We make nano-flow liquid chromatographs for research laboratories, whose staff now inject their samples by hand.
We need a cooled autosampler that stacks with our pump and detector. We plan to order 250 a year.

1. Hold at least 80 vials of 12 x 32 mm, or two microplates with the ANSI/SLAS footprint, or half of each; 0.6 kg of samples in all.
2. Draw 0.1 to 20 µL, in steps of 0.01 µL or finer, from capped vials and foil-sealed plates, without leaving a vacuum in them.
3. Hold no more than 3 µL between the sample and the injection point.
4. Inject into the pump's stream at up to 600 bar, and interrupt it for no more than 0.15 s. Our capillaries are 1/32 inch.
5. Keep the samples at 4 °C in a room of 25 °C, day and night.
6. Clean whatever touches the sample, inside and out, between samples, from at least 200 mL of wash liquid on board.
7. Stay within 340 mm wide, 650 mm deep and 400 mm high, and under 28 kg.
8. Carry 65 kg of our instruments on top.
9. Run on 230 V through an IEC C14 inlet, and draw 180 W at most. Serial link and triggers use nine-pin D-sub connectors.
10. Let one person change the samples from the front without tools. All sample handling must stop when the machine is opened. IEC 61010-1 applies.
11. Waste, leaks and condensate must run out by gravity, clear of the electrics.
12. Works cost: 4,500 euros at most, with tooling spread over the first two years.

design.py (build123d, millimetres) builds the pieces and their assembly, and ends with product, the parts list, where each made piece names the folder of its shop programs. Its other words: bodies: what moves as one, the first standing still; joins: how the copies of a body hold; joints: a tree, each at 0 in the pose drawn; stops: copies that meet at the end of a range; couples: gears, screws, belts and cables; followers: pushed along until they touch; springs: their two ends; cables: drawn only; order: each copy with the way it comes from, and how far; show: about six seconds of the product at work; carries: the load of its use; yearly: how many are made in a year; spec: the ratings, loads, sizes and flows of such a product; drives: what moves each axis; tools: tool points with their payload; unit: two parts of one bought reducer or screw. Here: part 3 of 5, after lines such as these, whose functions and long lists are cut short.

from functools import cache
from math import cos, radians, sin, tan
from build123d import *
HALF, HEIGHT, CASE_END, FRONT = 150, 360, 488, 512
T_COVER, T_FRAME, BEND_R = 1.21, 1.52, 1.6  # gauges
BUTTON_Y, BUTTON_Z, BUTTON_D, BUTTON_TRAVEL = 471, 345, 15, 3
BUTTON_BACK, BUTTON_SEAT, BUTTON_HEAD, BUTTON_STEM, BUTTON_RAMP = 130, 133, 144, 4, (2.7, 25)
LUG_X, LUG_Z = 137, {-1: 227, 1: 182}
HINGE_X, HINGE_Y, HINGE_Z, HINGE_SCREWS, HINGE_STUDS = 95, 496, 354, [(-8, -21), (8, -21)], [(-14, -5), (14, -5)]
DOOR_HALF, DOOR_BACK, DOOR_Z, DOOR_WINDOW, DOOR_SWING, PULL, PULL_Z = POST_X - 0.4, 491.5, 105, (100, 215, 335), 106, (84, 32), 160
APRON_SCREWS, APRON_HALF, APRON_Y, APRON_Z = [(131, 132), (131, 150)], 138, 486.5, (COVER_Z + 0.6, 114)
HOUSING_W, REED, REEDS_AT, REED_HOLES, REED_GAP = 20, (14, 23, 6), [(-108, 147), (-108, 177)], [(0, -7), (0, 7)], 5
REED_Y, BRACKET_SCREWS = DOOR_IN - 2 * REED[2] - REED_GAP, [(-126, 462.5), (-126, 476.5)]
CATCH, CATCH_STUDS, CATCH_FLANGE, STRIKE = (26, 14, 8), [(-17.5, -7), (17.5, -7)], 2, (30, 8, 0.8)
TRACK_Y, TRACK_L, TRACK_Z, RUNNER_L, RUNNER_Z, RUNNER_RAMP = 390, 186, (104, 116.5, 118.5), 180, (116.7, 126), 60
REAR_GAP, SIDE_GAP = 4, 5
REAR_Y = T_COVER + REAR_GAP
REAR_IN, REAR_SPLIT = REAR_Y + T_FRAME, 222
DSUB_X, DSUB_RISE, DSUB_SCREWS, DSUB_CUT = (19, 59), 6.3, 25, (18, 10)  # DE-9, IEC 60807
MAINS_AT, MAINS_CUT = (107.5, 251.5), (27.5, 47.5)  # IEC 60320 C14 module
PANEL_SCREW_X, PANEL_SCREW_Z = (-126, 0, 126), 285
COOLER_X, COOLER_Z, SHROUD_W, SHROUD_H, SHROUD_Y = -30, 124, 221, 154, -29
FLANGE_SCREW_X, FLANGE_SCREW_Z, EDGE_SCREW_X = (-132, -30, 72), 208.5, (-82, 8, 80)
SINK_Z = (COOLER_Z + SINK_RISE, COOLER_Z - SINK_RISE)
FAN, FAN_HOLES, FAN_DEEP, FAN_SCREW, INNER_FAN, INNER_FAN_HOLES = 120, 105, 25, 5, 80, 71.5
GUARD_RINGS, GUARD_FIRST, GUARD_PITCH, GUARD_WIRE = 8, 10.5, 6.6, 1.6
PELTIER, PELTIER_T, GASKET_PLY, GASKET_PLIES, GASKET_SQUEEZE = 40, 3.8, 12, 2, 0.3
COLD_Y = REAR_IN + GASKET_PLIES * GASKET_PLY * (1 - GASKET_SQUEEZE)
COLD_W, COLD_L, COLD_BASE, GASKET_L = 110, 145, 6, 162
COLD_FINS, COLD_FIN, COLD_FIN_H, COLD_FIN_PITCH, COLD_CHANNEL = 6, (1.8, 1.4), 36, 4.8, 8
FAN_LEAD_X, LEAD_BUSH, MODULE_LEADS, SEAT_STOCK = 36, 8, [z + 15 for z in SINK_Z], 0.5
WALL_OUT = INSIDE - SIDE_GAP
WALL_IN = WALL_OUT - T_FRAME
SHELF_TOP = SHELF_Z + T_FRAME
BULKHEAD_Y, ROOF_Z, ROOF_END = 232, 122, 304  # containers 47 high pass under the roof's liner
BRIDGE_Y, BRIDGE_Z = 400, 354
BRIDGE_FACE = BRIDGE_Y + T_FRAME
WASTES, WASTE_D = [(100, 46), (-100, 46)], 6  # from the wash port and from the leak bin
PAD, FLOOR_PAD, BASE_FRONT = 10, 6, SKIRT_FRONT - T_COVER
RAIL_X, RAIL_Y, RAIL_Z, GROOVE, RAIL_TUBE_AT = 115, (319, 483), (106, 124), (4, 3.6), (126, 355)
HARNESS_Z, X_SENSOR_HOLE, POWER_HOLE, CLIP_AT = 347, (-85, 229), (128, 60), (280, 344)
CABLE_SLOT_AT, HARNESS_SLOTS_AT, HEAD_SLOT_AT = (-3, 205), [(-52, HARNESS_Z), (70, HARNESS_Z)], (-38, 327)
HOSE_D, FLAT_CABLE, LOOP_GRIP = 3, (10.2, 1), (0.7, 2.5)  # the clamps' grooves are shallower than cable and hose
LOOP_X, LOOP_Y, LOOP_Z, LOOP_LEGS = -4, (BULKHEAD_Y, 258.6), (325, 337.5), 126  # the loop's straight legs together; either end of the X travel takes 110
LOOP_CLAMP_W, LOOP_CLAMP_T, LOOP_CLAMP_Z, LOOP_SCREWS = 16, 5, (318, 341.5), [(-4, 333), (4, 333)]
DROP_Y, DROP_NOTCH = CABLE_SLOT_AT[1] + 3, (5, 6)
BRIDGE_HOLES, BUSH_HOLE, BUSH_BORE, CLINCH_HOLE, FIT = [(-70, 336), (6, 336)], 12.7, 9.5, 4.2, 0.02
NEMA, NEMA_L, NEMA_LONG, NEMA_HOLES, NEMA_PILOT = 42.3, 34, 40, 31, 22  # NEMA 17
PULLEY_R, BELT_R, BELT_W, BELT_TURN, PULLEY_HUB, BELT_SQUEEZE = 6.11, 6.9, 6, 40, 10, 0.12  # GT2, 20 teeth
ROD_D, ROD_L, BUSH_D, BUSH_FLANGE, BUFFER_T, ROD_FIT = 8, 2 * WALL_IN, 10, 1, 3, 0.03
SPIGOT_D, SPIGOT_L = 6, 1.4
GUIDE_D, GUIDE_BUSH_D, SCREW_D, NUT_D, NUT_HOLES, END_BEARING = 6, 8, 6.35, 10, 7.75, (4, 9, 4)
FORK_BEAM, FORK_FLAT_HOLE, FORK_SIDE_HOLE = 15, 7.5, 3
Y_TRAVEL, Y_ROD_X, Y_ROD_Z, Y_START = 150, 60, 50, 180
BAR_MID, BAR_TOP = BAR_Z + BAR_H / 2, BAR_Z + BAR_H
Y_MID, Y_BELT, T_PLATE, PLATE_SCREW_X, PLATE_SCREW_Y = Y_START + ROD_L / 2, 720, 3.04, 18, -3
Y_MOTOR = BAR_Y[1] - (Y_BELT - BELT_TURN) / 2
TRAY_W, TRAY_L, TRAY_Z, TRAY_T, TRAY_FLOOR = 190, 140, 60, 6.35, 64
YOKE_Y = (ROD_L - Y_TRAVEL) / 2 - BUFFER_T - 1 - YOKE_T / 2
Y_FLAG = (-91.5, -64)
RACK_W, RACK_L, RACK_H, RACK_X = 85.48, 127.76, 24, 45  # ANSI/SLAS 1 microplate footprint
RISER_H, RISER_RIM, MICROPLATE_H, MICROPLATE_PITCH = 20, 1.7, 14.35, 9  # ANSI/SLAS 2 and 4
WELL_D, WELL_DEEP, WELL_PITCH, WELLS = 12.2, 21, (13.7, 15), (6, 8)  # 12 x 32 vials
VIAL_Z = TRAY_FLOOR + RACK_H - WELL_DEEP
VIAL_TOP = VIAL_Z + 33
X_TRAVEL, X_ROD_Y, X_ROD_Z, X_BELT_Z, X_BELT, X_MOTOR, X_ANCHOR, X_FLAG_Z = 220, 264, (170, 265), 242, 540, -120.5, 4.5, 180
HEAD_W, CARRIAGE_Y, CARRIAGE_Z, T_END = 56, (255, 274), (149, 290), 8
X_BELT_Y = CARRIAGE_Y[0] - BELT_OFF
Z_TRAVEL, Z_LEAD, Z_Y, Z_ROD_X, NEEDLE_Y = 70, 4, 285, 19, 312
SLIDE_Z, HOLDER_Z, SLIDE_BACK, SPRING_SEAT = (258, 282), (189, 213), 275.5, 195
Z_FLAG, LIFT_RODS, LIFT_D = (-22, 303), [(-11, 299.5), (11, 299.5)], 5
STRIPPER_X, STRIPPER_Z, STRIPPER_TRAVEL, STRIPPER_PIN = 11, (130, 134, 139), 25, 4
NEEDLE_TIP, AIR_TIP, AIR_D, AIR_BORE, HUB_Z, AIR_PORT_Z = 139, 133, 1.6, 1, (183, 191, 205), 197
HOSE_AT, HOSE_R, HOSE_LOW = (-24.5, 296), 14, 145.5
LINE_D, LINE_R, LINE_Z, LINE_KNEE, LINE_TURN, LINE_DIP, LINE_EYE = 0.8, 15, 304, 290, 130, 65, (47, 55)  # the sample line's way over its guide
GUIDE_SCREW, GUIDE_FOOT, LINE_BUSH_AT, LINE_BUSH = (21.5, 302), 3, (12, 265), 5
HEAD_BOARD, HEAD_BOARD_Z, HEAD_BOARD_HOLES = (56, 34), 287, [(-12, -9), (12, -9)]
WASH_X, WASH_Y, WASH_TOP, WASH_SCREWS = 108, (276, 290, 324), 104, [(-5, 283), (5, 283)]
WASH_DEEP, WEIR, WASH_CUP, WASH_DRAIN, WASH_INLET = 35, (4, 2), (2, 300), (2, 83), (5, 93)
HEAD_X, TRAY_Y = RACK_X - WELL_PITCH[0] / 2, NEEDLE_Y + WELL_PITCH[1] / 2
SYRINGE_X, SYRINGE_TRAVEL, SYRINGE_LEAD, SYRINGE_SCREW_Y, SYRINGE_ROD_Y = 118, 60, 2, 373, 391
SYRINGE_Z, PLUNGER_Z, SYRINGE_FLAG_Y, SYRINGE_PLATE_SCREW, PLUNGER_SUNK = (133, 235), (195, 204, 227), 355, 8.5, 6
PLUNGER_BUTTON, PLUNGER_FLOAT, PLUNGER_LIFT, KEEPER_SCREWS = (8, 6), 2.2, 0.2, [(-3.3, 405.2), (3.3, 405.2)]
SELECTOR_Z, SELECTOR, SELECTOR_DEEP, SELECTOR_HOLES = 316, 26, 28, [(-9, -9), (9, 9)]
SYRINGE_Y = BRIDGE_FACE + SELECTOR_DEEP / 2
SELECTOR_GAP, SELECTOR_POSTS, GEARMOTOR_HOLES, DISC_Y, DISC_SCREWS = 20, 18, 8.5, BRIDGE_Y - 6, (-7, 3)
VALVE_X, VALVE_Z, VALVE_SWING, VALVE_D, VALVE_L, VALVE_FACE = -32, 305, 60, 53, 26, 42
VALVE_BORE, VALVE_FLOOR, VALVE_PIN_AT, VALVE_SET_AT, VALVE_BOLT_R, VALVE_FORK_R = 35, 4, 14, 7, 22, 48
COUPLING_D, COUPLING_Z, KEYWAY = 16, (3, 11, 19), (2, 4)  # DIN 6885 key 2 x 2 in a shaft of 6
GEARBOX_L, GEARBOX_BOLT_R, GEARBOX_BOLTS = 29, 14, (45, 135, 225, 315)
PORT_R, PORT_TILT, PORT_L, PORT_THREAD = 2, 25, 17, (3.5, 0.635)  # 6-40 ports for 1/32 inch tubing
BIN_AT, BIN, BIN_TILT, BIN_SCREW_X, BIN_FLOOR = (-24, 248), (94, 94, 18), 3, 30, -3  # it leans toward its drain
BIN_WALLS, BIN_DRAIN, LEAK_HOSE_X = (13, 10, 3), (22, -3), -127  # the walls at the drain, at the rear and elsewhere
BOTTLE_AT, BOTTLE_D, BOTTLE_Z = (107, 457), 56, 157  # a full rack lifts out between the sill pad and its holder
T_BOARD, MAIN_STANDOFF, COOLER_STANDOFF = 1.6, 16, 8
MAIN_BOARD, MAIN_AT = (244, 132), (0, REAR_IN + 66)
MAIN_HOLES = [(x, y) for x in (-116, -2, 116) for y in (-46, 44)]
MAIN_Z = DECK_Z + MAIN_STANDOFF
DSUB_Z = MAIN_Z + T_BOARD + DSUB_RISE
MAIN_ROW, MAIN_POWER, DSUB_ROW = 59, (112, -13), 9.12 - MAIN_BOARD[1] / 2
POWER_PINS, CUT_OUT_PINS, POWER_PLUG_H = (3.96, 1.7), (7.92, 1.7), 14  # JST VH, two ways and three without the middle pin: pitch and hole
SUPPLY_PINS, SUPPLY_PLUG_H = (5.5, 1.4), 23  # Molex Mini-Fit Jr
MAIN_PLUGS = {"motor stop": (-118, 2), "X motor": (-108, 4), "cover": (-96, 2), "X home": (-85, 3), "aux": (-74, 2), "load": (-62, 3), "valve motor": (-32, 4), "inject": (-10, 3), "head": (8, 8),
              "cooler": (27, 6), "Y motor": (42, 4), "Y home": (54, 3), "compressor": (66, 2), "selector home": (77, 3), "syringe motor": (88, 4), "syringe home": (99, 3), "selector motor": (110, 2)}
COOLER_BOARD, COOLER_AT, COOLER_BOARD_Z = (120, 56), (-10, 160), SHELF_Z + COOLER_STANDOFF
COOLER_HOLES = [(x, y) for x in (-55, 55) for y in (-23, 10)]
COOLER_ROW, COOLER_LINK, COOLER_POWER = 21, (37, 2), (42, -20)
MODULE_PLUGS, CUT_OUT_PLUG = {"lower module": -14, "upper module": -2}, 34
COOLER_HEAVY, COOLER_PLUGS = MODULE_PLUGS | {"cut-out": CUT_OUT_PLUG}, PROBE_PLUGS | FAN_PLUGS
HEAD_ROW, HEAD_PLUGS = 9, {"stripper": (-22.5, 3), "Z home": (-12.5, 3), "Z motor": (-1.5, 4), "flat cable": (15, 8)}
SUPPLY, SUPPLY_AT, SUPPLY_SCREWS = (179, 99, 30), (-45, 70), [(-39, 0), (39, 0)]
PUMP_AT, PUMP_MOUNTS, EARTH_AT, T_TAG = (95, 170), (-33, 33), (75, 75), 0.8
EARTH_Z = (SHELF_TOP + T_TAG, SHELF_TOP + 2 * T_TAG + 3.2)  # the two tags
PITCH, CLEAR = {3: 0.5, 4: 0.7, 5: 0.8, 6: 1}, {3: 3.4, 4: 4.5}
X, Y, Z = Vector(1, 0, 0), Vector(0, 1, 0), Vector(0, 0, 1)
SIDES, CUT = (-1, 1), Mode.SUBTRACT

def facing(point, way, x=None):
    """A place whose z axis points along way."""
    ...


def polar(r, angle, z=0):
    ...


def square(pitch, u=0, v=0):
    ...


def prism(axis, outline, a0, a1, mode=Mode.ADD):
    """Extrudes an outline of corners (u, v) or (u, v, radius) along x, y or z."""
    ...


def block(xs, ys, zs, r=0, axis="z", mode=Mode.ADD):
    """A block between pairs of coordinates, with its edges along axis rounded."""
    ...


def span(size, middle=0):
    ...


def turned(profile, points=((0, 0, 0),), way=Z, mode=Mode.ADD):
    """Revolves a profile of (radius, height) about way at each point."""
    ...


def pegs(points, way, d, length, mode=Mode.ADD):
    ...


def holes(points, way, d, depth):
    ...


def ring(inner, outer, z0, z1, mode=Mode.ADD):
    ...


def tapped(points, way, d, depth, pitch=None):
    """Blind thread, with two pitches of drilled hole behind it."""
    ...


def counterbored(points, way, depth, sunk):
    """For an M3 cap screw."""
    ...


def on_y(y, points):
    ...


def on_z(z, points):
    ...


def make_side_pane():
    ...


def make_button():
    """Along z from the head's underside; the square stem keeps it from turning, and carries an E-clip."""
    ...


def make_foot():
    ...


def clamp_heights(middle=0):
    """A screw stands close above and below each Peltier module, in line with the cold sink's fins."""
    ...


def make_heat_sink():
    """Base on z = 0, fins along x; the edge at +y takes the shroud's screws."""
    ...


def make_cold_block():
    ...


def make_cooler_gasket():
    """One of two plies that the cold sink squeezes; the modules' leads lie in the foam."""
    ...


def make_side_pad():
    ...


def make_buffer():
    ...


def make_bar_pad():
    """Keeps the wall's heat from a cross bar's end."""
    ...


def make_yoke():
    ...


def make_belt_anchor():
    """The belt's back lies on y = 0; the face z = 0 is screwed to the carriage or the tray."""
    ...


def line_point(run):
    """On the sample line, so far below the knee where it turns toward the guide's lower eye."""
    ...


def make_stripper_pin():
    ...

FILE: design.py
def make_valve_shaft():
    """Keyed on the gearbox's shaft; its pin lies along x and drives the fork of the valve's rotor, which floats in the wide bore."""
    with BuildPart() as shaft:
        r, (low, step, top) = COUPLING_D / 2, COUPLING_Z
        turned([(3.3, low), (r, low), (r, top), (5, top), (5, step), (3, step), (3, low + 0.3)])
        block((0, KEYWAY[1]), span(KEYWAY[0]), (low, step), mode=CUT)
        holes([(-r, 0, VALVE_PIN_AT)], X, 4 - FIT, COUPLING_D)
        holes([(r, 0, VALVE_SET_AT)], -X, 3, r)
    return shaft.part


# ---------------------------------------------------------------- boards

def bare_board(size, mounting, power_plugs=()):
    with BuildPart() as board:
        block(span(size[0]), span(size[1]), (0, T_BOARD))
        holes(on_z(0, mounting), Z, 3.2, T_BOARD)
        for (x, y), (pitch, d) in power_plugs:
            holes([(u, y, 0) for u in span(pitch, x)], Z, d, T_BOARD)
    return board.part


def make_main_board():
    return bare_board(MAIN_BOARD, MAIN_HOLES + [(u, DSUB_ROW) for x in DSUB_X for u in span(DSUB_SCREWS, x)], [(MAIN_POWER, POWER_PINS)])


def make_cooler_board():
    modules = [((x, COOLER_ROW), POWER_PINS) for x in MODULE_PLUGS.values()]
    return bare_board(COOLER_BOARD, COOLER_HOLES, [(COOLER_POWER, SUPPLY_PINS), ((CUT_OUT_PLUG, COOLER_ROW), CUT_OUT_PINS), *modules])


def make_head_board():
    return bare_board(HEAD_BOARD, HEAD_BOARD_HOLES)

# ---------------------------------------------------------------- standard parts

def shank(d, length, start=0):
    return [(d / 2, -start), (d / 2, 0.12 * d - length), (0.38 * d, -length), (0, -length)]


def socket(across, top, depth):
    prism("z", [tuple(polar(across / 2 / cos(radians(30)), 60 * k))[:2] for k in range(6)], top - depth, top, CUT)


@cache
def button_screw(d, length):  # ISO 7380
    with BuildPart() as screw:
        turned([(0, 0.55 * d), (0.42 * d, 0.55 * d), (0.86 * d, 0.22 * d), (0.95 * d, 0.08 * d), (0.95 * d, 0), *shank(d, length)])
        socket(d / 2 + 0.5, 0.55 * d, 0.35 * d)
    return screw.part


@cache
def cap_screw(d, length):  # ISO 4762
    with BuildPart() as screw:
        r = 0.75 * d + 0.5
        turned([(0, d), (r - 0.25, d), (r, 0.9 * d), (r, 0), *shank(d, length)])
        socket(d / 2 + 1, d, 0.55 * d)
    return screw.part


@cache
def pan_screw(length, d=3):  # ISO 7045, and the tapping screw of like head
    with BuildPart() as screw:
        turned([(0, 2.4), (1.6, 2.4), (d - 0.2, 1.1), (d - 0.2, 0), *shank(d, length)])
        for size in ((2.8, 0.7), (0.7, 2.8)):
            block(span(size[0]), span(size[1]), (1, 2.4), mode=CUT)
    return screw.part


@cache
def sunk_screw(length):  # ISO 10642 M3
    with BuildPart() as screw:
        turned([(0, 0), (3.35, 0), *shank(3, length, 1.86)])
        socket(2, 0, 1.2)
    return screw.part


@cache
def set_screw(length, d=3):  # ISO 4026
    with BuildPart() as screw:
        turned([(0, 0), *shank(d, length)])
        socket(d / 2, 0, 1.5)
    return screw.part


@cache
def sleeve(inner, outer, length):
    """Washers, spacers, standoffs, magnets and bearing rings."""
    with BuildPart() as part:
        ring(inner, outer, 0, length)
    return part.part


@cache
def dowel(d, length):  # ISO 2338, and ground shafts
    with BuildPart() as pin:
        turned([(0, 0), (d / 2 - 0.3, 0), (d / 2, 0.3), (d / 2, length - 0.3), (d / 2 - 0.3, length), (0, length)])
    return pin.part


@cache
def e_clip(groove, outer, thick):  # DIN 6799
    with BuildPart() as clip:
        ring(groove, outer, 0, thick)
        block((0, outer), span(0.85 * groove), (0, thick), mode=CUT)
    return clip.part


@cache
def clinch_nut():  # M3
    with BuildPart() as nut:
        turned([(1.5, -0.9), (CLINCH_HOLE / 2, -0.9), (CLINCH_HOLE / 2, 0), (3.15, 0), (3.15, 1.5), (1.5, 1.5)])
    return nut.part


@cache
def cable_bush(hole, bore):
    """Split, so that it closes round a plugged lead; it snaps into the frame's sheet."""
    with BuildPart() as part:
        r, under = hole / 2 - 0.05, -T_FRAME - 0.05
        turned([(bore / 2, -4), (r - 0.2, -4), (hole / 2 + 0.3, under), (r, under), (r, 0), (r + 1, 0), (r + 1, 1), (bore / 2, 1)])
    return part.part


@cache
def lead_bush():
    with BuildPart() as part:
        turned([(1.55, -1.5), (LEAD_BUSH / 2, -1.5), (LEAD_BUSH / 2, 0), (5, 0), (5, 1), (1.55, 1)])
    return part.part


@cache
def edge_strip(length, width):
    """Grommet strip round a slot in the frame's sheet."""
    with BuildPart() as part:
        block(span(length), span(width), (-T_FRAME - 0.8, 0.8), 4)
        block(span(length - 2), span(width - 2), (-T_FRAME - 0.8, 0.8), 3, mode=CUT)
    return part.part


def cable_clip():
    with BuildPart() as clip:
        block(span(12), span(12), (0, 1.5), 1)
        block(span(6), span(8), (1.5, 6), 1)
        holes([(0, -4, 3.5)], Y, 1.5, 8)
    return clip.part


def ball_plunger():  # M3 x 7
    with BuildPart() as screw:
        turned([(0, PLUNGER_LIFT), (0.2, PLUNGER_LIFT), (0.6, 0), (1.5, 0), *shank(3, 7)[1:]])
        socket(1.5, -5.5, 1.5)
    return screw.part


@cache
def heat_set_insert():  # M3 x 4
    with BuildPart() as insert:
        ring(3, 4, -4, 0)
    return insert.part


def hexagon(across, z0, z1):
    prism("z", [tuple(polar(across / 2 / cos(radians(30)), 60 * k))[:2] for k in range(6)], z0, z1)


@cache
def hex_nut(d, across, height):  # ISO 4032
    with BuildPart() as nut:
        hexagon(across, 0, height)
        holes([(0, 0, 0)], Z, d, height)
    return nut.part


@cache
def earth_lug():
    with BuildPart() as lug:
        block((0, 12), span(4), (0, T_TAG))
        pegs([(0, 0, 0)], Z, 8, T_TAG)
        holes([(0, 0, 0)], Z, 4.3, T_TAG)
    return lug.part


@cache
def o_ring(bore, cord):
    with BuildPart() as seal:
        Torus((bore + cord) / 2, cord / 2)
    return seal.part


@cache
def bush(bore, outer, flange):
    with BuildPart() as part:
        turned([(bore / 2 + 0.02, -12), (outer / 2 - 0.3, -12), (outer / 2, -11.5), (outer / 2, 0), (flange / 2, 0), (flange / 2, BUSH_FLANGE), (bore / 2 + 0.02, BUSH_FLANGE)])
    return part.part


# ---------------------------------------------------------------- bought units

def guide_rod():
    with BuildPart() as rod:
        add(dowel(ROD_D, ROD_L))
        pegs([(0, 0, -SPIGOT_L)], Z, SPIGOT_D - 0.05, ROD_L + 2 * SPIGOT_L)
        tapped([(0, 0, -SPIGOT_L)], Z, 4, 11)
        tapped([(0, 0, ROD_L + SPIGOT_L)], -Z, 4, 11)
    return rod.part


def stepper_stack(top, length):
    h, c = NEMA / 2, NEMA / 2 - 4
    prism("z", [(h, -c), (h, c), (c, h), (-c, h), (-h, c), (-h, -c), (-c, -h), (c, -h)], top - length, top)


@cache
def stepper(shaft, length=NEMA_L):
    """Face on z = 0, shaft toward +z."""
    with BuildPart() as stator:
        stepper_stack(0, length)
        pegs([(0, 0, 0)], Z, NEMA_PILOT, 2)
        holes([(0, 0, 2)], -Z, shaft + 0.06, NEMA_L - 2)
        holes([(0, 0, -6)], -Z, 22.4, 20)
        holes(on_z(0, square(NEMA_HOLES)), -Z, 3, 4.5)
    return stator.part


def rotor_core(shaft):
    pegs([(0, 0, 4.1 - NEMA_L)], Z, shaft, NEMA_L - 2.1)
    pegs([(0, 0, -6.05)], -Z, 22, 19.9)


@cache
def stepper_rotor():
    with BuildPart() as rotor:
        rotor_core(5)
        pegs([(0, 0, 2)], Z, 5, 18)
        block((2, 3), span(5), (3, 20), mode=CUT)
    return rotor.part


def screw_rotor(length):
    with BuildPart() as rotor:
        rotor_core(SCREW_D)
        pegs([(0, 0, 2)], Z, SCREW_D, length - 2)
        pegs([(0, 0, length)], Z, END_BEARING[0], END_BEARING[2] + 0.5)
    return rotor.part


@cache
def screw_nut():
    with BuildPart() as nut:
        turned([(SCREW_D / 2 + 0.02, -12), (NUT_D / 2, -12), (NUT_D / 2, 0), (10.75, 0), (10.75, 4), (SCREW_D / 2 + 0.02, 4)])
        holes([(side * NUT_HOLES, 0, 0) for side in SIDES], Z, 3, 4)
    return nut.part


def belt_grooves(z0, z1):
    pegs([polar(PULLEY_R - 0.15, 18 * k, z0) for k in range(20)], Z, 1.15, z1 - z0, CUT)


@cache
def pulley():
    with BuildPart() as wheel:
        low, high = span(7, PULLEY_HUB)
        turned([(2.51, 0), (8, 0), (8, low), (PULLEY_R, low), (PULLEY_R, high), (8, high), (8, high + 1.5), (2.51, high + 1.5)])
        belt_grooves(low, high)
        holes([(8, 0, 3.2)], -X, 3, 7)
    return wheel.part


@cache
def idler():
    with BuildPart() as wheel:
        turned([(2.52, -4.3), (8, -4.3), (8, -3.4), (PULLEY_R, -3.4), (PULLEY_R, 3.4), (8, 3.4), (8, 4.3), (2.52, 4.3)])
        belt_grooves(-3.4, 3.4)
    return wheel.part


def belt(length):
    with BuildPart() as band:
        with BuildSketch(), Locations((length / 2, 0)):
            SlotCenterToCenter(length, 2 * BELT_R)
            SlotCenterToCenter(length, 2 * PULLEY_R, mode=CUT)
        extrude(amount=BELT_W / 2, both=True)
    return band.part


@cache
def fork():
    """Slotted optical switch; the beam crosses the slot along x."""
    with BuildPart() as switch:
        block(span(12), (0, 6), (0, FORK_BEAM + 3))
        block(span(5), (0, 6), (FORK_BEAM - 4, FORK_BEAM + 3), mode=CUT)
        holes([(0, 0, FORK_FLAT_HOLE)], Y, 3.2, 6)
        holes([(-6, 3, FORK_SIDE_HOLE)], X, 3.2, 12)
    return switch.part


@cache
def slab(length, width, height):
    with BuildPart() as part:
        block(span(length), span(width), (0, height))
    return part.part


def fan_frame(size, pitch):
    with BuildPart() as frame:
        for zs in ((0, 4.5), (FAN_DEEP - 4.5, FAN_DEEP)):
            block(span(size), span(size), zs, 5)
        pegs([(0, 0, 0)], Z, size - 0.4, FAN_DEEP)
        with PolarLocations(0.53 * size, 4, 45):  # corner ribs
            Box(0.08 * size, 1.6, FAN_DEEP, align=(Align.CENTER, Align.CENTER, Align.MIN))
        holes([(0, 0, 0)], Z, size - 4, FAN_DEEP)
        pegs([(0, 0, 0)], Z, 0.34 * size, 3)
        pegs([(0, 0, 0)], Z, 12, 16)
        block(span(size - 2), span(4), (0, 2.5))
        block(span(4), span(size - 2), (0, 2.5))
        holes(on_z(0, square(pitch)), Z, 4.3, FAN_DEEP)
    return frame.part


def impeller(size):
    hub, tip = 0.17 * size, size / 2 - 4
    with BuildPart() as blade:
        for r, chord in ((hub - 4, 7), (tip * 0.88, 0.2 * size)):
            with BuildSketch(Plane.YZ.offset(r)):
                Polygon((-chord, 6), (-chord, 7.4), (chord, 22), (chord, 20.6), align=None)
        loft()
    with BuildPart() as wheel:
        pegs([(0, 0, 3.2)], Z, 2 * hub, 20)
        with PolarLocations(0, 7):
            add(blade.part)
        holes([(0, 0, 3.2)], Z, 12.1, 12.9)
    return wheel.part


@cache
def fan_screw():
    with BuildPart() as screw:
        turned([(0, 1.8), (2.4, 1.8), (3.25, 1), (3.25, 0), *shank(FAN_SCREW, 8)])
        for size in ((3.4, 0.8), (0.8, 3.4)):
            block(span(size[0]), span(size[1]), (0, 1.8), mode=CUT)
    return screw.part


def fan_guard():
    with BuildPart() as guard:
        level, corner = 3.6, FAN_HOLES / 2 * 2 ** 0.5
        for k in range(GUARD_RINGS):
            with Locations((0, 0, level + 1.2)):
                Torus(GUARD_FIRST + k * GUARD_PITCH, GUARD_WIRE / 2)
        for k in range(4):
            eye = polar(corner, 45 + 90 * k)
            path = [polar(corner - 4, 45 + 90 * k, 1), polar(corner - 12, 45 + 90 * k, level), polar(3, 45 + 90 * k, level)]
            turned([(2.6, 0), (4.3, 0), (4.3, GUARD_WIRE), (2.6, GUARD_WIRE)], [eye])
            for a, b in zip(path, path[1:]):
                pegs([a - (b - a).normalized() * 0.3], b - a, 1.8 if a is path[0] else 1.9, (b - a).length + 0.6)
        for side in SIDES:  # each pair of legs is one wire
            pegs([(-2.8, side * 2.2, level)], X, 2, 5.6)
    return guard.part


def d_outline(wide, high):
    lean = high * tan(radians(10))
    return [(-wide / 2 + lean, -high / 2, 2), (wide / 2 - lean, -high / 2, 2), (wide / 2, high / 2, 2), (-wide / 2, high / 2, 2)]


def d_connector(male):
    with BuildPart() as connector:
        contacts = [(2.77 * (k - 2), 1.42) for k in range(5)] + [(2.77 * (k - 1.5), -1.42) for k in range(4)]
        block(span(30.8), span(2 * DSUB_RISE), (-12.5, 0))
        prism("z", d_outline(17.7, 9) if male else d_outline(16.4, 7.9), 0, 7.5)
        if male:
            prism("z", d_outline(16.9, 8.2), 1.5, 7.5, CUT)
            pegs(on_z(1.5, contacts), Z, 1, 5)
        else:
            holes(on_z(7.5, contacts), -Z, 1.2, 5)
        holes([(side * DSUB_SCREWS / 2, 0, 0) for side in SIDES], -Z, 2.85, 6)
    return connector.part


@cache
def jack_screw():
    with BuildPart() as screw:
        hexagon(4.75, 0, 4.8)
        pegs([(0, 0, 0)], -Z, 2.85, 6)
        holes([(0, 0, 4.8)], -Z, 2.4, 3.8)
    return screw.part


def mains_module():
    with BuildPart() as module:
        w, h = MAINS_CUT[0] - 0.2, MAINS_CUT[1] - 0.2
        block(span(31), span(51), (0, 3), 2)
        block(span(w), span(h), (-30, 0))
        for side in SIDES:
            prism("y", [(side * w / 2, -T_FRAME - 0.05), (side * (w / 2 + 0.5), -T_FRAME - 0.05), (side * w / 2, -7)], -6, 6)
        prism("z", [(-12, -4.5, 1), (12, -4.5, 1), (12, -16), (7, -21.5), (-7, -21.5), (-12, -16)], -13, 3, CUT)  # C14 inlet
        for x, y in ((-7, -11), (7, -11), (0, -15)):
            block(span(2, x), span(4, y), (-13, 0))
        block(span(24), (-3, 8.5), (2, 3), mode=CUT)
        block(span(22.6), (-2.3, 7.8), (2, 3.2))  # fuse drawer
        block(span(23), (10, 23), (1.5, 3), mode=CUT)
        prism("y", [(-10.5, 1.5), (10.5, 1.5), (10.5, 3.4), (0, 3.6), (-10.5, 6.5)], 11, 22)  # rocker
    return module.part


def power_supply():
    with BuildPart() as supply:
        length, width, height = SUPPLY
        block(span(length), span(width), (0, height))
        block((length / 2 - 16, length / 2), span(width), (15, height), mode=CUT)
        holes(on_z(0, SUPPLY_SCREWS), Z, 3, 5)
    return supply.part


def compressor():
    with BuildPart() as pump:
        block(span(2 * PUMP_MOUNTS[1] + 10), span(12), (0, 2), 4)
        block((0, 25), span(27), (0, 30), 3)
        pegs([(0, 0, 15)], -X, 24.4, 27)
        block((-20, 0), span(8), (0, 5))
        pegs([(14, 0, 30)], Z, 3.5, 7)
        holes([(x, 0, 0) for x in PUMP_MOUNTS], Z, CLEAR[3], 2)
    return pump.part


@cache
def rubber_mount():
    with BuildPart() as mount:
        pegs([(0, 0, 0)], Z, 10, 8)
        pegs([(0, 0, 0)], -Z, 3, 5)
        holes([(0, 0, 8)], -Z, 3, 4.5)
    return mount.part


@cache
def plug(ways):
    """Upright JST PH header with its keyed plug."""
    with BuildPart() as part:
        block(span(2 * ways + 1.9), (-1.7, 2.8), (0, 6))
        block(span(2 * ways + 1.7), (-1.2, 2.3), (6, 8))
    return part.part


@cache
def side_plug(ways):
    with BuildPart() as part:
        block(span(2 * ways + 1.9), (-1.35, 6.25), (0, 4.8))
        block(span(2 * ways + 1.7), (6.25, 8), (0.5, 4.3))
    return part.part


@cache
def power_plug(pins=POWER_PINS):
    """Upright JST VH header with its locking plug."""
    with BuildPart() as part:
        block(span(pins[0] + 3.9), (-3.7, 4.8), (0, POWER_PLUG_H))
    return part.part


def supply_plug():
    """Upright Mini-Fit Jr header with its plug, whose latch lies at -x."""
    with BuildPart() as part:
        block((-4.6, 5), span(5.4), (0, SUPPLY_PLUG_H))
        block((-8, -4.6), span(3.4), (6, SUPPLY_PLUG_H))
    return part.part


def lead_plug():
    with BuildPart() as part:
        turned([(0, -6), (7, -6), (9.5, -3.5), (9.5, 3.5), (7, 6), (2, 6), (2, 12), (0, 12)])
    return part.part


@cache
def fitting(thread, length, head, height, bore):
    """Nut, union or barb: its thread points to -z."""
    with BuildPart() as part:
        turned([(bore / 2, -length), (thread / 2, -length), (thread / 2, 0), (head / 2, 0), (head / 2, height - 0.5), (head / 2 - 0.5, height), (bore / 2, height)])
    return part.part


@cache
def hose_barb():
    """For a hose of 4 bore; its M6 thread points to -z."""
    with BuildPart() as barb:
        turned([(0, -12), (3, -12), (3, 0), (2, 0), (2, 7), (2.4, 7), (1.8, 11), (0, 11)])
        hexagon(8, 0, 2.5)
        holes([(0, 0, -12)], Z, 3, 23)
    return barb.part


@cache
def outlet(d):
    """Snaps into the base's lip; d is the hose's outside."""
    with BuildPart() as barb:
        under = -T_FRAME - 0.05
        profile = [(-1.2, -12), (-0.9, -12), (-0.2, -7), (-0.7, -7), (0.4, under), (0, under), (0, 0), (1.2, 0), (1.2, 2.5), (-0.5, 2.5), (-0.5, 6), (0.1, 6), (-0.7, 10), (-1.2, 10)]
        turned([(d / 2 + r, z) for r, z in profile])
    return barb.part


@cache
def hinge_base():
    """About the hinge's axis; its arm passes under the door's top flange."""
    with BuildPart() as base:
        back = APRON_Y - HINGE_Y
        prism("x", [(back, -26), (back + 6, -26), (2.3, -20), (2.3, 0), (-1.7, 0), (-1.7, -14), (back, -14)], -5, 5)
        block(span(24), (back, back + 6), (-26, -14))
        pegs([(-5, 0, 0)], X, 8, 10)
        holes([(-5, 0, 0)], X, 4.04, 10)
        holes(on_y(back, HINGE_SCREWS), Y, 3, 6)
    return base.part


@cache
def hinge_leaf():
    with BuildPart() as leaf:
        face = FRONT - T_FRAME - HINGE_Y
        block(span(38), (face - 3, face), (-10, 2.5))
        pegs([(-9, 0, 0)], X, 4, 18)
        for side in SIDES:
            block((side * 5.05, side * 9), (0, face), (-3.5, 2.5))
            pegs([(side * 5.05, 0, 0)], X * side, 8, 3.95)
        holes(on_y(face, HINGE_STUDS), -Y, CLEAR[3], 3)
    return leaf.part


def door_pull():
    """The fingers hook behind the lip at -y."""
    with BuildPart() as pull:
        w, h = PULL[0] - 0.2, PULL[1] - 0.2
        block(span(w + 8), span(h + 8), (0, 1.5), 5)
        block(span(w), span(h), (-15, 0), 3)
        block(span(w - 3), span(h - 3), (-13.5, 0), 2, mode=CUT)
        block(span(w - 3), (7.5 - h / 2, h / 2 - 1.5), (0, 1.5), 2, mode=CUT)
        for side in SIDES:
            prism("y", [(side * w / 2, -T_FRAME - 0.05), (side * (w / 2 + 0.5), -T_FRAME - 0.05), (side * w / 2, -7)], -6, 6)
    return pull.part


def reed_switch():
    with BuildPart() as switch:
        block(span(REED[0]), span(REED[1]), (0, REED[2]), 1)
        holes(on_z(0, REED_HOLES), Z, 3.2, REED[2])
    return switch.part


def door_catch():
    """Its pole plates lie on y = 0."""
    with BuildPart() as catch:
        width, deep, high = CATCH
        block(span(width), (-deep, 0), (0, high))
        block(span(2 * CATCH_STUDS[1][0] + 9), (1 - deep, -1), (0, CATCH_FLANGE), 2)
        holes(on_z(0, CATCH_STUDS), Z, CLEAR[3], CATCH_FLANGE)
    return catch.part


def air_elbow():
    with BuildPart() as elbow:
        pegs([(0, 0, 0)], -Z, 3, 4)
        pegs([(0, 0, 0)], Z, 6, 6)
        pegs([(0, 0, 3)], -Y, 2.5, 11)
        holes([(0, 0, -4)], Z, 1.2, 8)
        holes([(0, 0, 3)], -Y, 1, 11)
    return elbow.part


@cache
def vial():
    with BuildPart() as part:
        top = VIAL_TOP - VIAL_Z
        turned([(0, 0), (5.8, 0), (5.8, 22), (4.5, 25), (4.5, 27), (5.7, 27), (5.7, top), (1.1, top), (1.1, top - 1.5), (3, top - 1.5), (3, 25), (4.8, 21), (4.8, 1), (0, 1)])
    return part.part


def microplate():
    with BuildPart() as plate:
        block(span(RACK_W), span(RACK_L), (0, 2.4), 3.18)
        block(span(RACK_W - 3), span(RACK_L - 3), (2.4, MICROPLATE_H), 2)
        with Locations((0, 0, MICROPLATE_H)), GridLocations(MICROPLATE_PITCH, MICROPLATE_PITCH, 8, 12):
            Hole(3.4, 11)
    return plate.part


def bottle():
    with BuildPart() as part:
        r = BOTTLE_D / 2
        turned([(0, 0), (r - 2, 0), (r, 2), (r, 112), (15, 126), (17, 126), (17, 142), (1, 142), (1, 139), (13, 139), (13, 125), (r - 1.2, 111), (r - 1.2, 2.5), (0, 2.5)])
    return part.part


def syringe_barrel():
    """Hangs from z = 0, with its 1/4-28 thread above."""
    with BuildPart() as barrel:
        turned([(0.39, 7), (3.175, 7), (3.175, 0), (4.5, 0), (4.5, -9), (3.9, -9), (3.9, -88), (4.5, -88), (4.5, -91), (0.39, -91)])
    return barrel.part


def syringe_plunger():
    """Its tip stands 1 under the barrel's mouth when the syringe is empty."""
    with BuildPart() as plunger:
        d, high = PLUNGER_BUTTON
        turned([(0, -high), (d / 2, -high), (d / 2, 0), (0.365, 0), (0.365, 105), (0, 105)])
    return plunger.part


SELECTOR_PORTS = [((0, SELECTOR / 2, SELECTOR_DEEP / 2), Y), ((0, 0, SELECTOR_DEEP), Z), ((0, -SELECTOR / 2, SELECTOR_DEEP / 2), -Y), ((-SELECTOR / 2, 0, SELECTOR_DEEP / 2), -X)]  # syringe, needle, wash, waste


def selector_body():
    with BuildPart() as body:
        block(span(SELECTOR), span(SELECTOR), (0, SELECTOR_DEEP), 2)
        holes([(0, 0, 0)], Z, 4.1, 4)
        holes([(0, 0, 4)], Z, 8, 14)
        for mouth, way in SELECTOR_PORTS:
            holes([mouth], -way, 6.35, 8)
            holes([mouth], -way, 1, 11)
        counterbored(on_z(SELECTOR_DEEP, SELECTOR_HOLES), -Z, SELECTOR_DEEP, 2)
    return body.part


def selector_plug():
    with BuildPart() as core:
        turned([(0, -9.5), (2, -9.5), (2, 4.03), (3.97, 4.03), (3.97, 17.97), (0, 17.97)])
        block(span(4), (1.5, 2), (-9.5, -2), mode=CUT)
    return core.part


def gearmotor():
    with BuildPart() as case:
        turned([(2.03, 2), (3.5, 2), (3.5, 0), (12.5, 0), (12.5, -21), (12.2, -21), (12.2, -48), (0, -48), (0, -10), (2.03, -10)])
        holes([(0, side * GEARMOTOR_HOLES, 0) for side in SIDES], -Z, 3, 5)
    return case.part


def d_shaft(d, length):
    with BuildPart() as shaft:
        pegs([(0, 0, -9.95)], Z, d, length + 9.95)
        block((d / 2 - 0.5, d), span(d), (3, length), mode=CUT)
    return shaft.part


def valve_drive():
    with BuildPart() as case:
        pilot = NEMA_PILOT / 2 - FIT
        stepper_stack(-GEARBOX_L, NEMA_LONG)
        turned([(3.03, 4), (pilot - 0.4, 4), (pilot, 3.6), (pilot, 0), (18, 0), (18, -GEARBOX_L), (0, -GEARBOX_L), (0, -10), (3.03, -10)])
        holes([polar(GEARBOX_BOLT_R, a) for a in GEARBOX_BOLTS], -Z, 3, 6)
    return case.part


def keyed_shaft():
    with BuildPart() as shaft:
        pegs([(0, 0, -9.95)], Z, 6 - FIT, 21.95)
        block((2, KEYWAY[1] - 0.2), span(KEYWAY[0] - FIT), (5, 11.5))
    return shaft.part


def ports():
    """Mouth and outward direction of the valve head's six ports."""
    ways = [polar(sin(radians(PORT_TILT)), 60 * k, cos(radians(PORT_TILT))) for k in range(6)]
    return [(polar(PORT_R, 60 * k, VALVE_FACE) + way * PORT_L, way) for k, way in enumerate(ways)]


def valve_head():
    with BuildPart() as head:
        mouth, spigot, low, flange, top = ports()[0][0], VALVE_BORE / 2 - FIT, VALVE_L - 4, VALVE_L + 4, VALVE_FACE + 8
        cone = [(r, mouth.Z - (r - mouth.X) * tan(radians(PORT_TILT))) for r in (11.5, 5)]
        housing = [(4.8, low), (spigot - 0.6, low), (spigot, low + 0.6), (spigot, VALVE_L), (VALVE_D / 2, VALVE_L), (VALVE_D / 2, flange), (18, flange), (18, VALVE_FACE - 0.3), (17.7, VALVE_FACE)]
        stator = [(18, VALVE_FACE + 0.3), (18, top), (11.5, top), *cone, (0, cone[1][1]), (0, VALVE_FACE)]
        turned(housing + stator + [(10.1, VALVE_FACE), (10.1, VALVE_FACE - 6), (4.8, VALVE_FACE - 6)])
        pegs([polar(14.7, a, top) for a in (30, 150, 270)], Z, 5.5, 3)
        for mouth, way in ports():  # thread, 40 degree seat for the ferrule, and the tube's pilot
            turned([(0, 0), (PORT_THREAD[0] / 2, 0), (PORT_THREAD[0] / 2, 7), (1.15, 7), (0.4, 9.06), (0.4, 11), (0, 11)], [mouth], -way, CUT)
        holes([(side * VALVE_BOLT_R, 0, VALVE_L) for side in SIDES], Z, CLEAR[3], 4)
    return head.part


def valve_rotor():
    with BuildPart() as rotor:
        low = COUPLING_Z[1] + 0.5
        turned([(0, low), (4.75, low), (4.75, VALVE_FACE - 5.95), (10, VALVE_FACE - 5.95), (10, VALVE_FACE - 0.05), (0, VALVE_FACE - 0.05)])
        block(span(10), span(4.05), (low, VALVE_PIN_AT + 2.5), mode=CUT)
    return rotor.part


@cache
def port_nut():
    """With its ferrule."""
    with BuildPart() as nut:
        r = PORT_THREAD[0] / 2
        turned([(0.4, -8.8), (0.49, -8.8), (1.14, -7), (1.14, -6), (r, -6), (r, 0.5), (2.5, 0.5), (2.5, 7.5), (2, 8), (0.4, 8)])
    return nut.part


# ---------------------------------------------------------------- places

HERE, HEAD, TRAY, SYRINGE = Location(), Pos(HEAD_X, 0, 0), Pos(0, TRAY_Y, 0), Pos(SYRINGE_X, 0, 0)
VALVE = facing((VALVE_X, BRIDGE_FACE, VALVE_Z), Y, X)
STOP_PIN = VALVE * Rot(0, 0, 270 - VALVE_SWING / 2)
SELECTOR_AT = facing((SYRINGE_X, BRIDGE_FACE, SELECTOR_Z), Y, X)
GEARMOTOR = SELECTOR_AT * Pos(0, 0, -2 * T_FRAME - SELECTOR_GAP)
DISC = facing((SYRINGE_X, DISC_Y, SELECTOR_Z), Y, X)
X_DRIVE = facing((X_MOTOR, BULKHEAD_Y - T_FRAME, X_BELT_Z), Y, Z)
Y_DRIVE = facing((0, Y_MOTOR, BAR_TOP + T_PLATE), -Z, X)
Z_DRIVE = HEAD * facing((0, Z_Y, CARRIAGE_Z[1] + T_END), -Z, X)
S_DRIVE = SYRINGE * facing((0, SYRINGE_SCREW_Y, SYRINGE_Z[1] + T_END), -Z, X)
PULLEYS = [facing((0, Y_MOTOR, Y_ROD_Z + PULLEY_HUB), -Z, X), facing((X_MOTOR, X_BELT_Y - PULLEY_HUB, X_BELT_Z), Y, Z)]
ANCHORS = [TRAY * facing((BELT_R, 0, TRAY_Z), -Z, Y), HEAD * facing((X_ANCHOR, CARRIAGE_Y[0], X_BELT_Z + BELT_R), -Y, X)]
YOKES = [TRAY * Pos(0, YOKE_Y, 0), TRAY * Rot(0, 0, 180) * Pos(0, YOKE_Y, 0)]
OUTER_FAN = facing((COOLER_X, SHROUD_Y, COOLER_Z), -Y, X)
COLD_SINK = facing((COOLER_X, COLD_Y, COOLER_Z), Y, X)
COLD_FAN = COLD_SINK * Pos(0, 0, COLD_BASE + COLD_FIN_H)
BUTTONS = [facing((side * BUTTON_HEAD, BUTTON_Y, BUTTON_Z), X * side, Y) for side in SIDES]
HINGES = [Pos(side * HINGE_X, HINGE_Y, HINGE_Z) for side in SIDES]
MAIN, COOLER = Pos(*MAIN_AT, MAIN_Z), Pos(*COOLER_AT, COOLER_BOARD_Z)
HEAD_PCB = HEAD * facing((0, CARRIAGE_Y[0] - REAR_GAP, HEAD_BOARD_Z), -Y, X)
DSUBS = [facing((x, REAR_IN, DSUB_Z), -Y, X) for x in DSUB_X]
FLAT_FORKS = [  # Y home, X home, Z home, stripper, syringe home
    facing((Y_FLAG[0], Y_START, Y_ROD_Z + 3 - FORK_BEAM), Z, X),
    facing((-X_TRAVEL / 2 - FORK_BEAM, BULKHEAD_Y, X_FLAG_Z), X, -Z),
    HEAD * facing((Z_FLAG[0], Z_FLAG[1] + FORK_BEAM, CARRIAGE_Z[1]), -Y, -X),
    HEAD * facing((-STRIPPER_X - FORK_BEAM, NEEDLE_Y, HOLDER_Z[1] + SIDE_GAP), X, Y),
    SYRINGE * facing((0, SYRINGE_FLAG_Y - FORK_BEAM, SYRINGE_Z[1]), Y, X)]
SIDE_FORKS = [  # syringe valve, load, inject
    facing((SYRINGE_X, DISC_Y, SELECTOR_Z - 25), Z, -Y) * Pos(0, -3, 0),
    *[VALVE * facing(polar(VALVE_FORK_R, a, VALVE_PIN_AT), polar(-1, a), Z) * Pos(0, -3, 0) for a in (270 - VALVE_SWING / 2, 270 + VALVE_SWING / 2)]]
PROBES = [facing((COOLER_AT[0] + COOLER_PLUGS["cold probe"], BULKHEAD_Y - T_FRAME - PAD, ROOF_Z - 4), -Y, X), facing((68, REAR_IN, SINK_Z[0] - 1), Y, X)]  # over the samples, and on the hot side
CUT_OUT = facing((68, REAR_IN, SINK_Z[0] + 16), Y, X)
SWITCHES = [facing((x, REED_Y, z), Y, X) for x, z in REEDS_AT]  # for the processor, for the relay
LOOP_CLAMPS = [Pos(LOOP_X, LOOP_Y[0], 0), HEAD * Pos(LOOP_X, LOOP_Y[1], 0) * Rot(0, 0, 180)]
LEAK_BIN = Pos(BIN_AT[0], BRIDGE_FACE, BIN_AT[1]) * Rot(0, -BIN_TILT, 0)
BARBS = [facing((WASH_X + WASH_DRAIN[0], WASH_Y[0], WASH_DRAIN[1]), -Y), LEAK_BIN * facing((-BIN[0] / 2, *BIN_DRAIN), -X)]
TRACKS = [Pos(0, TRACK_Y, 0) * Rot(0, 0, 90 - 90 * side) for side in SIDES]
LEAD_END = Vector(-166, 384, 76)
VIALS = [(HEAD_X + i * WELL_PITCH[0], NEEDLE_Y + k * WELL_PITCH[1]) for i in range(2) for k in range(3)]


def driven(points, way, at=HERE):
    """Places of screws whose heads look along way."""
    return [at * facing(p, way) for p in points]


def both_walls(points, x=WALL_OUT):
    return [facing((side * x, *p), X * side) for side in SIDES for p in points]


def lifted(places, by):
    return [p * Pos(0, 0, by) for p in places]


def main_plugs(ways):
    return [MAIN * Pos(x, MAIN_ROW, T_BOARD) for x, n in MAIN_PLUGS.values() if n == ways]


FLANGE_PLACES = driven([(x, REAR_Y - T_FRAME, FLANGE_SCREW_Z) for x in FLANGE_SCREW_X], -Y)
PANEL_PLACES = driven([(x, REAR_Y, PANEL_SCREW_Z) for x in PANEL_SCREW_X], -Y)
LUG_PLACES = driven([(side * LUG_X, 0, LUG_Z[side]) for side in SIDES], -Y)
CLAMP_PLACES = driven([(COOLER_X, COLD_Y + COLD_BASE, z) for z in clamp_heights(COOLER_Z)], Y)
X_ROD_PLACES = both_walls([(X_ROD_Y, z) for z in X_ROD_Z])

# ---------------------------------------------------------------- cables and tubes

def run(d, finish, *points, r=0):
    """A cable through corner points, (x, y, z) on the frame or (body, x, y, z), rounded with r or 4 d where there is room. A corner on no body hangs free."""
    bodies = [p[0] if len(tuple(p)) == 4 else "frame" for p in points]
    spots = [Vector(*tuple(p)[-3:]) for p in points]
    ways = [(b - a).normalized() for a, b in zip(spots, spots[1:])]
    needs = [0, *[(r or 4 * d) * tan(radians(a.get_angle(b) / 2)) for a, b in zip(ways, ways[1:])], 0]
    room = [min(1, (b - a).length / (needs[k] + needs[k + 1] + 1e-9)) for k, (a, b) in enumerate(zip(spots, spots[1:]))]
    through = [(bodies[0], spots[0], ways[0])]
    for k in range(1, len(spots) - 1):
        cut = needs[k] * min(room[k - 1], room[k])
        through += [(bodies[k], spots[k] - ways[k - 1] * cut, ways[k - 1]), (bodies[k], spots[k] + ways[k] * cut, ways[k])]
    through.append((bodies[-1], spots[-1], ways[-1]))
    through = [point for point in through if point[0]]
    through = [a for a, b in zip(through, through[1:]) if (a[1] - b[1]).length > 0.5] + through[-1:]
    return {"d": d, "finish": finish, "through": [[body, [round(v, 2) for v in at], [round(v, 3) for v in way]] for body, at, way in through]}


def lead(d, *points):
    aside = lambda p, way: (*tuple(p)[:-3], *[v + 0.36 * d * way for v in tuple(p)[-3:]])
    return [run(d, finish, *[aside(p, way) for p in points]) for way, finish in zip(SIDES, ("black plastic", "red plastic"))]


def spot(place, *local):
    return tuple((place * Pos(*local)).position)


def from_main(name, z, y):
    """Up from a plug of the main board to the height z, and forward to y."""
    x, row, top = spot(MAIN, MAIN_PLUGS[name][0], MAIN_ROW, T_BOARD + 8)
    return (x, row, top), (x, row, z), (x, y, z)


def from_cooler(name):
    """From a plug of the cooler board through the shelf, and back under the cold room's roof."""
    x, row, top = spot(COOLER, (COOLER_HEAVY | COOLER_PLUGS)[name], COOLER_ROW, T_BOARD + (POWER_PLUG_H if name in COOLER_HEAVY else 8))
    return (x, row, top), (x, row, 256), (x, DROP_Y, 256), (x, DROP_Y, 198), (x, 150, 198)


def from_head(name, z):
    x, y, top = spot(HEAD_PCB, HEAD_PLUGS[name][0], HEAD_ROW + 8, T_BOARD + 2.4)
    return ("head", x, y, top), ("head", x, y, z)


def on(body, *points):
    return [(body, HEAD_X + x, y, z) for x, y, z in points]


def rolling_loop(k):
    """The flat cable (0) or the air hose (1): out of the head's slot, through the clamp on the bulkhead, round a bend of R12 and back through the clamp on the head.
    Between the clamps lie 163 of hose, and either end of the X travel takes 147."""
    z, (back, front), (left, right) = LOOP_Z[k], LOOP_Y, span(LOOP_CLAMP_W, LOOP_X)
    back, front, slot = back + (FLAT_CABLE[1], HOSE_D)[k] / 2, front - (FLAT_CABLE[1], HOSE_D)[k] / 2, min(z, HEAD_SLOT_AT[1] + 7)
    turn = right + (LOOP_LEGS + HEAD_X) / 2 + (front - back) / 2
    return (-62, 190, slot), (-62, 219, slot), (-28, back + 2, slot), (left - 2, back, z), (right, back, z), (turn, back, z), (turn, front, z), *on("head", (right, front, z), (left, front, z))


def flat_cable():
    z, x, end = LOOP_Z[0], HEAD_PLUGS["flat cable"][0], from_head("flat cable", 314.5)
    points = [*from_main("head", z, 190), *rolling_loop(0), *on("head", (-19, LOOP_Y[1] - 1, z), (-19, 253, 314.5), (x - 22, end[0][2], 314.5)), *end[::-1]]
    aside = lambda p, way: (*p[:-3], p[-3] + way / 2, p[-2], p[-1] + way / 2)
    return [run(FLAT_CABLE[1], finish, *[aside(p, way) for p in points], r=13) for way, finish in zip(SIDES, ("black plastic", "red plastic"))]


def air_hose():
    """From the head's clamp it goes down beside the Z motor, through the notches of slide and holder, and rolls in a U below the holder, behind the valve motors all the way."""
    (x, y), z, pump = HOSE_AT, LOOP_Z[1], (PUMP_AT[0] + 14, PUMP_AT[1])
    front = y + 2 * HOSE_R
    return run(HOSE_D, "white plastic", (*pump, SHELF_TOP + 40), (*pump, HEAD_SLOT_AT[1] + 7), *rolling_loop(1), *on("head", (x, LOOP_Y[1] - HOSE_D / 2, z), (x, y, z), (x, y, HOSE_LOW)),
               *on(None, (x, front, HOSE_LOW)), *on("air holder", (x, front, AIR_PORT_Z), (-5, front, AIR_PORT_Z)), r=HOSE_R)


def sample_line():
    """PEEK, 1/32 inch with 0.065 bore; with the needle it holds 2.4 uL. From the guide's lower eye to the bush in the bridge, 200 of it hang free, and bend to R16 at least."""
    top, (x, z) = LINE_Z + LINE_R, LINE_BUSH_AT
    guided = on("needle slide", (0, NEEDLE_Y, SLIDE_Z[1] + 14), (0, NEEDLE_Y, top), (2 * LINE_R, NEEDLE_Y, top), tuple(line_point(0)), tuple(line_point(LINE_EYE[1])))
    slack = [spot(HEAD, line_point(LINE_EYE[1] + 44)), (-16, 341, 199), (-16, 352, 250), (x, 374, z), (x, BRIDGE_Y, z)]
    return run(LINE_D, "#c9a26b plastic", *guided, *slack, (x, 430, z), (x - 2, 491, z - 3), *into_port(1, 36), r=LINE_R + 3)


def into_port(k, out=20):
    mouth, way = ports()[k]
    return spot(VALVE, mouth + way * out), spot(VALVE, mouth + way * 8)


def terminal(y):
    x = SUPPLY_AT[0] + SUPPLY[0] / 2
    return (x + 16, y, SHELF_TOP + 9), (x, y, SHELF_TOP + 9)


def cables():
    tube, fine, mains, lugs = "white plastic", "#c9a26b plastic", REAR_Y + 30, [z + 1.6 for z in EARTH_Z]
    (rail_x, rail_y), inlet_x, drain_x, outlets = RAIL_TUBE_AT, WASH_X + WASH_INLET[0], WASH_X + WASH_DRAIN[0], BASE_FRONT - 5
    (upper, lower), module, (waste, leak), leak_y = MODULE_LEADS, COOLER_X + PELTIER / 2, WASTES, BRIDGE_FACE + BIN_DRAIN[0]
    reed, stop = [spot(p, 0, REED[1] / 2, REED[2] / 2) for p in SWITCHES]
    return [
        run(2.5, "brown plastic", (100, mains, 262), (100, 56, 262), (70, 42, 250), *terminal(32)),  # live
        run(2.5, "blue plastic", (115, mains, 262), (115, 66, 262), (72, 56, 246), *terminal(42)),  # neutral
        run(2.5, "green plastic", (107.5, mains, 235), (107.5, 55, 235), (100, 75, lugs[0]), (EARTH_AT[0] + 12, 75, lugs[0])),  # earth to its stud
        run(2.5, "green plastic", (EARTH_AT[0] - 12, 75, lugs[1]), (55, 75, lugs[1]), (60, 55, 228), *terminal(52)[1:]),  # stud to supply
        *lead(2, *terminal(95)[::-1], (POWER_HOLE[0], 95, 240), (*POWER_HOLE, 250), (*POWER_HOLE, 325), spot(MAIN, *MAIN_POWER, 33), spot(MAIN, *MAIN_POWER, T_BOARD + POWER_PLUG_H)),
        *lead(2, *terminal(106)[::-1], (54, 118, 264), spot(COOLER, *COOLER_POWER, 38), spot(COOLER, *COOLER_POWER, T_BOARD + SUPPLY_PLUG_H)),
        *lead(1.6, *from_main("cooler", 318, COOLER_AT[1] + COOLER_LINK[1]), spot(COOLER, *COOLER_LINK, T_BOARD + 8)),
        *lead(1.6, *from_main("X motor", 318, 205), (-108, 205, X_BELT_Z + NEMA / 2)),
        *lead(1.2, *from_main("X home", 318, 215), (-85, 215, X_SENSOR_HOLE[1]), (-85, 239, X_SENSOR_HOLE[1]), (-85, 239, 205), (-135, 236, 200), (-135, 235, X_FLAG_Z), spot(FLAT_FORKS[1], 0, 3, 0)),
        *lead(1.6, *from_main("Y motor", 318, DROP_Y), (42, DROP_Y, 170), (0, Y_MOTOR, 130), spot(Y_DRIVE, 0, 0, -NEMA_L)),
        *lead(1.2, *from_main("Y home", 318, DROP_Y), (54, DROP_Y, 140), (-104, Y_START + 3, 125), (-104, Y_START + 3, 41), spot(FLAT_FORKS[0], -6, 3, 3)),
        *lead(1.2, *from_main("compressor", 318, 162), (78, PUMP_AT[1], 285), (78, PUMP_AT[1], SHELF_TOP + 35.2)),
        *lead(1.6, *from_main("valve motor", HARNESS_Z, 338), (VALVE_X, 338, VALVE_Z + NEMA / 2)),
        *[core for name, hole, place, side in zip(("load", "inject"), BRIDGE_HOLES, SIDE_FORKS[1:], (6, 0))
          for core in lead(1.2, *from_main(name, HARNESS_Z, 360), (hole[0], 385, hole[1]), (hole[0], BRIDGE_FACE + VALVE_PIN_AT, hole[1]), spot(place, 0, side, 1))],
        *lead(1.2, *from_main("selector home", HARNESS_Z, 380), (77, DISC_Y, 283), (SYRINGE_X, DISC_Y, 283), spot(SIDE_FORKS[0], 0, 3, 0)),
        *lead(1.2, *from_main("selector motor", HARNESS_Z, 320), (SYRINGE_X, 338, HARNESS_Z), (SYRINGE_X, 338, SELECTOR_Z + 12.2)),
        *lead(1.6, *from_main("syringe motor", HARNESS_Z, 345), (83, 365, 335), (83, 365, 268), (SYRINGE_X - NEMA / 2, 365, 268)),
        *lead(1.2, *from_main("syringe home", HARNESS_Z, 330), (93, 343, 330), (93, 343, SYRINGE_Z[1] - 3), spot(FLAT_FORKS[4], -6, 3, 3)),
        *lead(1.2, *from_main("cover", HARNESS_Z, 239), (-140, 239, 335), (-140, 239, 128), (-140, 440, 128), (-96, 450, 129), (-96, reed[1], 129), (*reed[:2], 129), reed),
        *lead(1.2, *from_main("motor stop", HARNESS_Z, 190), (-99.5, 212, HARNESS_Z), (-99.5, 236, HARNESS_Z), (-140, 236, 335), (-140, 236, 125.5), (-140, 440, 125.5), (-93, 450, 126), (-93, stop[1], 126),
              (-93, stop[1], 161), (*stop[:2], 161), stop),
        run(1.5, "black rubber", *from_main("aux", HARNESS_Z, 245), (3.5 - WALL_IN, 262, CLIP_AT[1]), (3.5 - WALL_IN, 292, CLIP_AT[1]), (-136, 303, 330), (-150, 304, 328), (-154, 319, 322), (-158, 335, 303), (-160, 337, 289), (-157, 334, 278),
            (-153, 324, 267), (-157, 326, 245), (-157, 327, 213), (-160, 339, 181), (-166, 367, 140), (-172, 385, 99), tuple(LEAD_END)),
        *flat_cable(),
        *lead(1.6, *from_head("Z motor", 309), *on("head", (10, 254, 309), (10, Z_Y - NEMA / 2, 309))),
        *lead(1.2, *from_head("Z home", 309), *on("head", (-28, 260, 309), (-28, 322, 305), (-22, 322, 287)), ("head", *spot(FLAT_FORKS[2], 0, 3, 0))),
        *lead(1.2, *from_head("stripper", 311), *on("head", (-30.5, 262, 311), (-30.5, 288, 305), (-30.5, 288, 182)), *on(None, (-31, 312, 182)), *on("air holder", (-31, 312, 213)), ("air holder", *spot(FLAT_FORKS[3], 0, 3, 0))),
        *lead(1.2, *from_cooler("cold probe")[:-1], spot(PROBES[0], 0, 25, 1.5), spot(PROBES[0], 0, 5, 1.5)),
        *lead(1.2, *from_cooler("inner fan"), (-48, 88, 198), (-48, 88, COOLER_Z + INNER_FAN / 2)),
        *lead(1.8, *from_cooler("lower module"), (10, 110, 198), (30, 95, 170), (30, 85, lower), (30, 8.3, lower), (module, 8.3, lower)),
        *lead(1.8, *from_cooler("upper module"), (31, 100, 198), (28.5, 60, 198), (28.5, 50, upper), (28.5, 8.3, upper), (module, 8.3, upper)),
        *lead(1.2, *from_cooler("outer fan"), (44, 100, 198), (44, 80, COOLER_Z), (FAN_LEAD_X, 45, COOLER_Z), (FAN_LEAD_X, -42, COOLER_Z), (COOLER_X + FAN / 2 - 0.2, -42, COOLER_Z)),
        *lead(1.2, *from_cooler("hot probe"), (58, 100, 198), (37, 50, upper), (37, 12, upper), (46, 12, SINK_Z[0] - 1), spot(PROBES[1], -2.5, 0, 1.5)),
        *lead(1.8, *from_cooler("cut-out"), (50, 100, 198), (33, 50, upper), (33, 9, upper), spot(CUT_OUT, -10, 0, 2)),
        air_hose(),  # headspace air
        sample_line(),  # needle to port 4
        run(LINE_D, fine, *into_port(5, 28)[::-1], *into_port(2, 28), r=12),  # sample loop, ports 2 and 5
        run(LINE_D, fine, spot(SELECTOR_AT, 0, 0, SELECTOR_DEEP + 10), (SYRINGE_X, 450, SELECTOR_Z), (52, 460, SELECTOR_Z), (46, 470, 270), (20, 492, 275), (14, 492, VALVE_Z),
            *into_port(0, 34), r=12),  # buffer tubing of 50 uL, in a free loop to port 3: PEEK, 1/32 inch with 0.5 bore, 255 long
        run(1.6, tube, (*BOTTLE_AT, BOTTLE_Z + 6), (*BOTTLE_AT, 310), (128, 457, 324), (128, 457, 349), (SYRINGE_X, SYRINGE_Y, 349), (SYRINGE_X, SYRINGE_Y, SELECTOR_Z + 23)),  # wash liquid
        run(1.6, tube, (SYRINGE_X - 23, SYRINGE_Y, SELECTOR_Z), (82, SYRINGE_Y, SELECTOR_Z), (90, SYRINGE_Y, 250), (90, SYRINGE_Y, 131), (90, rail_y, 131), (rail_x, rail_y, 131), (rail_x, rail_y, WASH_INLET[1]),
            (inlet_x, rail_y, WASH_INLET[1]), (inlet_x, WASH_Y[2] + 8, WASH_INLET[1])),  # syringe waste
        run(WASTE_D, tube, spot(BARBS[0], 0, 0, 2.5), (drain_x, 240, WASH_DRAIN[1]), (104, 240, 47), (waste[0], 300, waste[1]), (waste[0], outlets, waste[1])),  # waste, pushed over both barbs
        run(WASTE_D, tube, spot(BARBS[1], 0, 0, 2.5), (LEAK_HOSE_X, leak_y, spot(BARBS[1], 0, 0, 56)[2]), (LEAK_HOSE_X, leak_y, 82), (leak[0], leak_y + 5, leak[1]), (leak[0], outlets, leak[1]))]  # leaks, likewise


if __name__ == "__main__":
    foot, spacer, washer = make_foot(), sleeve(3.2, 6, REAR_GAP), sleeve(3.2, 7, 0.5)
    rod, yoke, anchor, bar_pad, sink, cold_block = guide_rod(), make_yoke(), make_belt_anchor(), make_bar_pad(), make_heat_sink(), make_cold_block()
    buffer, button, side_pane, side_pad, stripper_pin = make_buffer(), make_button(), make_side_pane(), make_side_pad(), make_stripper_pin()
    gasket, big_bush, small_bush = make_cooler_gasket(), bush(ROD_D, BUSH_D, 15), bush(GUIDE_D, GUIDE_BUSH_D, 12)
